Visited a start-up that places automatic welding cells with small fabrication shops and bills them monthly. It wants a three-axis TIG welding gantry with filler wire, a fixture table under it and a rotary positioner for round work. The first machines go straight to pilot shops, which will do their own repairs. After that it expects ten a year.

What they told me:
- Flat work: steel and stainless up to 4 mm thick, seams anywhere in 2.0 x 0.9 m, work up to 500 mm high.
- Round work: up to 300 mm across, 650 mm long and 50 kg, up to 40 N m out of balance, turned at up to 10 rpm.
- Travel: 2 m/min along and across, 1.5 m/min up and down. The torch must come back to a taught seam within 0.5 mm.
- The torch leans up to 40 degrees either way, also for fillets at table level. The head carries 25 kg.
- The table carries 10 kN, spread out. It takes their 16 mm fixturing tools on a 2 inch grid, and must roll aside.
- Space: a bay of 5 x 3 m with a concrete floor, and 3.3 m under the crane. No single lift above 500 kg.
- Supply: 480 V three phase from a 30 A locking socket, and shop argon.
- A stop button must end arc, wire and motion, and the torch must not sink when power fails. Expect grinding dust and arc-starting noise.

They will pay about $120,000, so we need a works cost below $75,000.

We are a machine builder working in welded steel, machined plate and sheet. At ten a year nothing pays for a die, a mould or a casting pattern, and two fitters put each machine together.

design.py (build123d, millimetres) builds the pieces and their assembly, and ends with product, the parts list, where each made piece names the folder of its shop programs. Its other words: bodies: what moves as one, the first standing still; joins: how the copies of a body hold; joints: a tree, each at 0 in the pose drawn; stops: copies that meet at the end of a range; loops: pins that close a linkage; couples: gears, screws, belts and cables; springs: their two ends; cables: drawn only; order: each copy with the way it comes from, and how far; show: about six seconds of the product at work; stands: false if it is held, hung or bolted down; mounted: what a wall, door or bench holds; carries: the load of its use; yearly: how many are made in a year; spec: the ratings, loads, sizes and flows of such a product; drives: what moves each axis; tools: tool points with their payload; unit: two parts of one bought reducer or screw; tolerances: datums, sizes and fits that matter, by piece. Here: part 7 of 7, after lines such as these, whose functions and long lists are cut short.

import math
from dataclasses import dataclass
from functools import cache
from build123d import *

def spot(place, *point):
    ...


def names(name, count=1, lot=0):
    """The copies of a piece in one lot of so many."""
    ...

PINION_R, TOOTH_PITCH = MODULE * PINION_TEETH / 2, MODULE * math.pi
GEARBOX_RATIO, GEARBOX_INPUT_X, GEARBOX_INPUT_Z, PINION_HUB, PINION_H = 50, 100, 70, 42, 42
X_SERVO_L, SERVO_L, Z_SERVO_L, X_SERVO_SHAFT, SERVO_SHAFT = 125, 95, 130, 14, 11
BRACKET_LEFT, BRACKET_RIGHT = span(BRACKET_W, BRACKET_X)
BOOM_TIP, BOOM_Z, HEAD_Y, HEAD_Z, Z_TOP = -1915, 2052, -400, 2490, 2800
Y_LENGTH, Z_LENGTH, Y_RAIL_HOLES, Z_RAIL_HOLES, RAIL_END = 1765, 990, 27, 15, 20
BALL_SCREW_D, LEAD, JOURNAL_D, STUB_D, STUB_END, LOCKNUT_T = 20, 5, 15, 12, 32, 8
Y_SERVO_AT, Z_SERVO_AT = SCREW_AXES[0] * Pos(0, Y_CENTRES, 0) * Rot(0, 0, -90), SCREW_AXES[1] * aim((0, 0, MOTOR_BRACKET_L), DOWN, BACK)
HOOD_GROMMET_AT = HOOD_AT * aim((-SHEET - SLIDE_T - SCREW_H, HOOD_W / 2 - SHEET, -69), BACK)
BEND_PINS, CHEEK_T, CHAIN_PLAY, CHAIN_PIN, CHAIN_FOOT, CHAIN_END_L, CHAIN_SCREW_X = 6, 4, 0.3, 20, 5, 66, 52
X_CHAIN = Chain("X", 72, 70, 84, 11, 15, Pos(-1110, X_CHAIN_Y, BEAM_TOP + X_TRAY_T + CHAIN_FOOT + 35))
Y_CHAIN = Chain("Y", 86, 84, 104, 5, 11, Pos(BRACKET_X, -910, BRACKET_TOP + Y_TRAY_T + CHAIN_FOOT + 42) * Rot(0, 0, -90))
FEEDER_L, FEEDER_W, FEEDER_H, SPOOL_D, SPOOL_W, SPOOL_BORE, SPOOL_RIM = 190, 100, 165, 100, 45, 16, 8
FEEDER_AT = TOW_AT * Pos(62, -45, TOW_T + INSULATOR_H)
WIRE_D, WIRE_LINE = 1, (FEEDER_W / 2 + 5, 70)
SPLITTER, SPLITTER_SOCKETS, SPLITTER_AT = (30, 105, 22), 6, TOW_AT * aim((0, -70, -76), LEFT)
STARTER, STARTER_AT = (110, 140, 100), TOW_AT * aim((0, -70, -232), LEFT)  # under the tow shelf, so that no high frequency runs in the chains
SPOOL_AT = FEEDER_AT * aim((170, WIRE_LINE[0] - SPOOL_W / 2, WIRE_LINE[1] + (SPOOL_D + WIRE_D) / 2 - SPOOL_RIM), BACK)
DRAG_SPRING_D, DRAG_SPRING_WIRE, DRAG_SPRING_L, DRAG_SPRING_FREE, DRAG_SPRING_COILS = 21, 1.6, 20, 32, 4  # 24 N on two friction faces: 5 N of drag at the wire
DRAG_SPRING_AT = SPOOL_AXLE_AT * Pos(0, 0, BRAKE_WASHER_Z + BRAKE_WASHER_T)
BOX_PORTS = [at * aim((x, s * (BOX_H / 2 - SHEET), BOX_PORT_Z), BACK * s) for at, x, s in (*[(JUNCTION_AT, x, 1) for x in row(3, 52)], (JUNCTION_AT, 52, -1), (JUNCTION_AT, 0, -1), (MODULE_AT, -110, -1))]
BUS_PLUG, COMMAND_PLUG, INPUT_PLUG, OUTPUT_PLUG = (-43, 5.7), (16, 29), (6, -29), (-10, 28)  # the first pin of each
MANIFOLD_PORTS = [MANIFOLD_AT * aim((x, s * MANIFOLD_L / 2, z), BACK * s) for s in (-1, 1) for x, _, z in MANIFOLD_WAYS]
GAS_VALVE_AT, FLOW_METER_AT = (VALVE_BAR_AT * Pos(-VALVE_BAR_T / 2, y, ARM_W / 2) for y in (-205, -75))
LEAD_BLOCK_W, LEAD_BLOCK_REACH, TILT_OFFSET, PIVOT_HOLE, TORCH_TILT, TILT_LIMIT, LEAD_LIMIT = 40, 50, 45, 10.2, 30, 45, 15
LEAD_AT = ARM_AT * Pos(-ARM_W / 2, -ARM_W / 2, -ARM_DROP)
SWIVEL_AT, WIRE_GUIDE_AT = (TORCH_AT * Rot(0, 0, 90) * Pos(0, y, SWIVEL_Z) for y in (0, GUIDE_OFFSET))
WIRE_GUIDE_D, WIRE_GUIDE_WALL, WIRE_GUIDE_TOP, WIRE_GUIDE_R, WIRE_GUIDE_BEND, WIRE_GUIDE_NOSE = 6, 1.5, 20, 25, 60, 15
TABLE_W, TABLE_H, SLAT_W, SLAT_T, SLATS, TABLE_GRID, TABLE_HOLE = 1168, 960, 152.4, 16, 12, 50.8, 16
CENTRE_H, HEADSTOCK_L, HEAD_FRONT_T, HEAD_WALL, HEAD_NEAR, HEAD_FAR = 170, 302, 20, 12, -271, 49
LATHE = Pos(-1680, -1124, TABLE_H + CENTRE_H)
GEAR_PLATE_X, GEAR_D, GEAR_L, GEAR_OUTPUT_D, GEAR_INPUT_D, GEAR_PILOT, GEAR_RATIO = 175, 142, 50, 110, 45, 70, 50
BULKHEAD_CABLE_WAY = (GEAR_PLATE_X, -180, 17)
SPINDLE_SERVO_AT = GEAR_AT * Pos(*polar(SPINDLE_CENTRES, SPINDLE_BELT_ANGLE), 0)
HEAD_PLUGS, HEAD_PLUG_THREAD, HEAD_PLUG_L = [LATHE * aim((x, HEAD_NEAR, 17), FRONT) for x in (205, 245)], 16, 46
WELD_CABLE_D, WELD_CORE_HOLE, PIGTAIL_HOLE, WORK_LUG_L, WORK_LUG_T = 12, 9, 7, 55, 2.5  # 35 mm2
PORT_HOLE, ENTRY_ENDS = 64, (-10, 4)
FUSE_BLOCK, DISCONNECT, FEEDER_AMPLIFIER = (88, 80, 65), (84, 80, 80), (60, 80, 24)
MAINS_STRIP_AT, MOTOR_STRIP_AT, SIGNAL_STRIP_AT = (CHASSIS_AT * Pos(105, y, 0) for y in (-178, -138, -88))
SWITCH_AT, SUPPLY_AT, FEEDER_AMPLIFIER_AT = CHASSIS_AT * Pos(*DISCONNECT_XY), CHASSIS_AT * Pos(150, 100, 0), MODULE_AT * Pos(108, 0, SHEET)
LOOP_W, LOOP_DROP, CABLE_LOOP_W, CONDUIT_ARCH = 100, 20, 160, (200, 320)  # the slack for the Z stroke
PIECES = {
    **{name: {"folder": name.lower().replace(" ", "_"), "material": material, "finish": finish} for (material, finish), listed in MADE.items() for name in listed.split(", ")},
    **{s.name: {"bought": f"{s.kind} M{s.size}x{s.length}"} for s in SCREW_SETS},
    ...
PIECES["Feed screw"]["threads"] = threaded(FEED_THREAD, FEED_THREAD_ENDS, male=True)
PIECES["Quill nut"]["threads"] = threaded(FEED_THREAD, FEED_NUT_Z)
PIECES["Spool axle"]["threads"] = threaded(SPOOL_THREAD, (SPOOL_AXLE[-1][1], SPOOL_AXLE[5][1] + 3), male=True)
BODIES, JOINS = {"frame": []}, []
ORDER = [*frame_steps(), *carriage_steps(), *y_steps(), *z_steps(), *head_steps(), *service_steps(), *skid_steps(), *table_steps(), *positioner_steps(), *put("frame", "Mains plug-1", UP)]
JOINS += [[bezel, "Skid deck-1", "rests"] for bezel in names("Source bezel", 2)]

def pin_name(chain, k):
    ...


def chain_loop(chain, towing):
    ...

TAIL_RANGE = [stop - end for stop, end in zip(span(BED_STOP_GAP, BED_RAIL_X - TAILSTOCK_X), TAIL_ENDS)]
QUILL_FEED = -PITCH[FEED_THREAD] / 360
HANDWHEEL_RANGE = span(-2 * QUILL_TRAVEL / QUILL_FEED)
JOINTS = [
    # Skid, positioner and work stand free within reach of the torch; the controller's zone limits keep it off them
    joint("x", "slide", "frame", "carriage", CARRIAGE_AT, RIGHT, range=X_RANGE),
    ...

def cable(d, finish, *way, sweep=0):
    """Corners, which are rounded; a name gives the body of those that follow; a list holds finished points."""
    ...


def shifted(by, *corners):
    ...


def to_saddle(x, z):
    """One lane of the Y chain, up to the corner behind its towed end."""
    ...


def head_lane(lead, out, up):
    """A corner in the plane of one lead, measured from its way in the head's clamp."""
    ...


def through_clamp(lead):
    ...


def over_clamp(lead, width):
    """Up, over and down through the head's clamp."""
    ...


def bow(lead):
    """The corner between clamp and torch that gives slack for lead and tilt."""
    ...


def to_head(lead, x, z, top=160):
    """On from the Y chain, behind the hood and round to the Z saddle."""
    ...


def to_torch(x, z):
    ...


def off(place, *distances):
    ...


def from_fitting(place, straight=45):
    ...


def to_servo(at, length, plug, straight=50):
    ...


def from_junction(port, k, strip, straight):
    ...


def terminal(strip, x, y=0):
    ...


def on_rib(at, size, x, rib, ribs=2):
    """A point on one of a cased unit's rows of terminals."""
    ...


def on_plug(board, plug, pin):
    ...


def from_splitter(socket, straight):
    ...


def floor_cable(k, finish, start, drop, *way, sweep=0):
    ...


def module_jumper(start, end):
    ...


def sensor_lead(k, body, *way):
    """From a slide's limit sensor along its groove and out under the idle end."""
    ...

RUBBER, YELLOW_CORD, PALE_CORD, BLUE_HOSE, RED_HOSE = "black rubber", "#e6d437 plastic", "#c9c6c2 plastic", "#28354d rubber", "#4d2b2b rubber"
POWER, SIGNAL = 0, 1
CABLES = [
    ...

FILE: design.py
    module_jumper(on_plug(5, COMMAND_PLUG, 3), on_rib(FEEDER_AMPLIFIER_AT, FEEDER_AMPLIFIER, -8, 1)),
    module_jumper(on_rib(FEEDER_AMPLIFIER_AT, FEEDER_AMPLIFIER, 8, 1), on_plug(5, INPUT_PLUG, 2)),
    *[cable(3, PALE_CORD, "carriage", *off(BOX_PORTS[-1], ENTRY_ENDS[0], -24), (BRACKET_RIGHT + 52, end.Y, end.Z), end)
      for end in (on_plug(4, COMMAND_PLUG, 3), on_plug(4, INPUT_PLUG, 4), on_plug(4, OUTPUT_PLUG, 3), on_rib(FEEDER_AMPLIFIER_AT, FEEDER_AMPLIFIER, 0, 0))],
    # Through the Y chain
    *[cable(8, hose, "carriage", *from_fitting(MANIFOLD_PORTS[port]), *to_head(lead, x, 15), bow(lead), *to_torch(x, 15))
      for lead, hose, port, x in (("supply hose", BLUE_HOSE, 1, -30), ("return hose", RED_HOSE, 4, 10))],
    cable(6, RUBBER, "carriage", *from_fitting(MANIFOLD_PORTS[3]), *to_head("gas hose", 30, 15, 90), spot(FLOW_METER_AT, -90, 0, -95), spot(FLOW_METER_AT, -90, 0, 16), spot(FLOW_METER_AT, -16, 0, 16)),
    *[cable(d, YELLOW_CORD, "carriage", *from_junction(1, k, k, 110), *to_saddle(x, -15), (-1770 + x, -260, 2760), *shifted((0, 0, z), *off(HOOD_GROMMET_AT, 70, -6)), *to_servo(Z_SERVO_AT, Z_SERVO_L, k, 9), sweep=60)
      for d, x, z, k in ((8, 30, -8, POWER), (6, 10, 8, SIGNAL))],
    cable(8, PALE_CORD, "carriage", *from_junction(1, 2, SIGNAL, 125), *to_saddle(-10, 15), (-2010, -285, 2506), *[spot(SPLITTER_AT, x, -14, z) for x, z in ((-65, 93), (-65, 11), (-SPLITTER[0] / 2, 11))]),
    # On the head
    cable(WELD_CABLE_D, RUBBER, "y saddle", *off(STARTER_AT * Pos(-30, 20, 0), STARTER[2], STARTER[2] + 50), *over_clamp("weld cable", CABLE_LOOP_W), bow("weld cable"), *to_torch(-10, -15)),
    *[cable(6, cord, "y saddle", *from_splitter(k, 80 + 15 * k), spot(FEEDER_AT, -172 - 15 * k, 0, z), spot(FEEDER_AT, -FEEDER_L / 2, 0, z)) for k, cord, z in ((POWER, RUBBER, 40), (SIGNAL, PALE_CORD, 65))],
    cable(4, YELLOW_CORD, "y saddle", *from_splitter(2, 320), "z saddle", head_lane("valve lead", 160, 30), *over_clamp("valve lead", LOOP_W),
          spot(GAS_VALVE_AT, -70, 60, -95), spot(GAS_VALVE_AT, -70, 60, 125), *off(GAS_VALVE_AT, 125, 86), sweep=70),
    *[sensor_lead(k, "y saddle", (-1975 - 5 * k, -308, Z_TOP - Z_LENGTH - 24), (-1975 - 5 * k, -308, 2325), *from_splitter(k + 1, 40)[::-1]) for k in (2, 3)],
    cable(4, RUBBER, "y saddle", *from_splitter(5, 25), spot(STARTER_AT, 0, -STARTER[1] / 2, 55)),
    cable(6, RUBBER, "z saddle", spot(FLOW_METER_AT, 0, -16, 14), spot(GAS_VALVE_AT, 0, 28, 14)),
    cable(6, RUBBER, "z saddle", spot(GAS_VALVE_AT, -15, 0, 14), spot(GAS_VALVE_AT, -55, 0, 14), (-2150, -640, 2290), (-2102, -475, 2200), (-2102, -475, 1960), *to_torch(36, -6)),
    # Filler wire from the spool straight into the feeder, and in its insulating conduit to the wire guide
    cable(WIRE_D, "stainless steel", "y saddle", spot(SPOOL_AT, 0, (SPOOL_D + WIRE_D) / 2 - SPOOL_RIM, SPOOL_W / 2), spot(FEEDER_AT, FEEDER_L / 2, *WIRE_LINE)),
    cable(5, PALE_CORD, "y saddle", spot(FEEDER_AT, -FEEDER_L / 2, *WIRE_LINE), spot(FEEDER_AT, -325, *WIRE_LINE), head_lane("conduit", *CONDUIT_ARCH), head_lane("conduit", 0, CONDUIT_ARCH[1]),
          *through_clamp("conduit"), bow("conduit"), "wire guide", *off(WIRE_GUIDE_AT, 260, WIRE_GUIDE_TOP), sweep=110),
    # To the positioner, up between two table plates
    *[floor_cable(2 + plug, PALE_CORD, terminal((SIGNAL_STRIP_AT, MOTOR_STRIP_AT)[plug], -40, -8), 130, (-1712, -1630 + 2 * y, 835), (-1712, -1630 + 2 * y, 1000), *off(HEAD_PLUGS[plug], 90, HEAD_PLUG_L))
      for plug, y in enumerate((-8, 10))],
    *[cable(7, PALE_CORD, "frame", *off(HEAD_PLUGS[plug], -HEAD_WALL, -91 - y / 2),
            LATHE.position + Vector(BULKHEAD_CABLE_WAY) + Vector(-22, y / 2, 0), *to_servo(SPINDLE_SERVO_AT, Z_SERVO_L, 1 - plug, 46)) for plug, y in enumerate((-8, 10))],
]


def travel(chain, way, start, end, seconds):
    """Moves an axis while the bend of its chain rolls from one link to another, two pitches of travel a link."""
    steps, rest, step = [], chain.turns(), 1 if end > start else -1
    for rolled in range(start + step, end + step, step):
        first = chain.lower + min(rolled, rolled - step)
        pins = {pin_name(chain, k): chain.turns(rolled)[k] - rest[k] for k in (*range(first + 1), first + BEND_PINS)}
        steps.append({"move": {chain.name.lower(): way * 2 * chain.pitch * rolled, **pins}, "seconds": seconds / abs(end - start), "steady": True})
    return steps


SHOW = [
    {"move": {"tailstock": TAIL_RANGE[0], "tilt": TORCH_TILT}, "seconds": 0.5},
    *travel(Y_CHAIN, -1, 0, 2, 0.4),  # out over the table
    {"move": {"z": -510}, "seconds": 0.7},
    *travel(X_CHAIN, 1, 0, -3, 1.1),  # a straight seam in sheet on the table, the wire leading
    {"move": {"z": -100, "swivel": 90, "tilt": TORCH_TILT + 15}, "seconds": 0.5},
    *travel(Y_CHAIN, -1, 2, 4, 0.4),  # on to the positioner
    *travel(X_CHAIN, 1, -3, 2, 0.6),
    {"move": {"z": -310}, "seconds": 0.3},
    {"move": {"spindle": 360, "spool": 180}, "seconds": 1.1, "steady": True},  # a girth seam
    {"move": {"z": 0}, "seconds": 0.4},
    *travel(X_CHAIN, 1, 2, 8, 0.9),  # clear of the positioner, for unloading
]

product = {
    "name": "Side-beam XYZ TIG welding gantry robot with fixture table and rotary positioner",
    "yearly": 10,
    "pieces": PIECES,
    "bodies": BODIES,
    "joins": JOINS,
    "joints": JOINTS,
    "loops": [chain_loop(X_CHAIN, "carriage"), chain_loop(Y_CHAIN, "y saddle")],
    "springs": [{"copy": "Spool spring-1", "from": ["y saddle", DRAG_SPRING_AT.position], "to": ["y saddle", spot(DRAG_SPRING_AT, 0, 0, DRAG_SPRING_L)]}],
    "stops": [
        *[{"joint": "tailstock", "at": end, "between": [copy, stop]} for end, copy, stop in zip(TAIL_RANGE, ("Rail clamp-2", "Bed rail block-4"), names("Bed stop", 2))],
        *[{"joint": "handwheel", "at": end, "between": ["Quill-1", "Quill dog screw, thread lock-1"]} for end in HANDWHEEL_RANGE],
    ],

    "couples": [
        # Pinion and racks are one bought set; the pinion runs over all four racks
        {"follows": "pinion", "drive": "x", "ratio": math.degrees(1 / PINION_R), "between": ["Pinion-1", "Rack-2"], "unit": True},
        {"follows": "x rotor", "drive": "pinion", "ratio": GEARBOX_RATIO, "between": ["Gearbox input-1", "Gearbox output-1"], "unit": True},
        {"follows": "y screw", "drive": "y", "ratio": 360 / LEAD, "between": ["Y ball screw-1", "Y ball nut-1"], "unit": True},
        {"follows": "y rotor", "drive": "y screw", "between": ["Y motor pulley-1", "Y driven pulley-1"], "belt": "Y belt-1"},
        {"follows": "z screw", "drive": "z", "ratio": -360 / LEAD, "between": ["Z ball screw-1", "Z ball nut-1"], "unit": True},
        {"follows": "wave generator", "drive": "spindle", "ratio": -GEAR_RATIO, "between": ["Wave generator-1", "Strain wave output-1"], "unit": True},
        {"follows": "spindle rotor", "drive": "wave generator", "between": ["Spindle motor pulley-1", "Spindle driven pulley-1"], "belt": "Spindle belt-1"},
        {"follows": "quill", "drive": "handwheel", "ratio": QUILL_FEED, "between": ["Quill nut-1", "Feed screw-1"]},
    ],
    "drives": [
        {"joint": "x", "by": ["X servo motor-1", "X servo rotor-1"], "rated": 2200, "peak": 4400, "speed": 33.4},  # 1.27 N m x 50 x 0.85 at a radius of 24
        {"joint": "y", "by": ["Y servo motor-1", "Y servo rotor-1"], "rated": 1400, "peak": 2800, "speed": 33.4},  # 0.64 N m x 2 x 0.87 on a lead of 5
        {"joint": "z", "by": ["Z servo motor-1", "Z servo rotor-1"], "rated": 720, "peak": 2100, "speed": 25, "brake": True},  # 0.64 N m x 0.9 on a lead of 5
        {"joint": "spindle", "by": ["Spindle servo motor-1", "Spindle servo rotor-1"], "rated": 45, "peak": 90, "speed": 60, "brake": True},  # 0.64 N m x 100 x 0.7
    ],
    "tools": [{"on": "Torch arm-1", "at": LEAD_AT.position, "payload_kg": 25}],  # the rated load hangs at the head's mount; the arc burns at the torch's tip
    "cables": CABLES,
    "order": ORDER,
    "show": SHOW,
    "tolerances": {"together": [["Carriage plate", "Bracket base"], ["Saddle", "Z base"], ["Saddle", "Head plate"], ["Bed end plate", "Headstock front"]]},  # their dowel holes are reamed as a pair
    "carries": [{"on": names("Table plate", SLATS), "newtons": 10000}],
    "stands": False,
    "mounted": names("Anchor stud", 8) + names("Column foot", 2),
    "spec": {"grams": 1_800_000, "volts": 480},
}
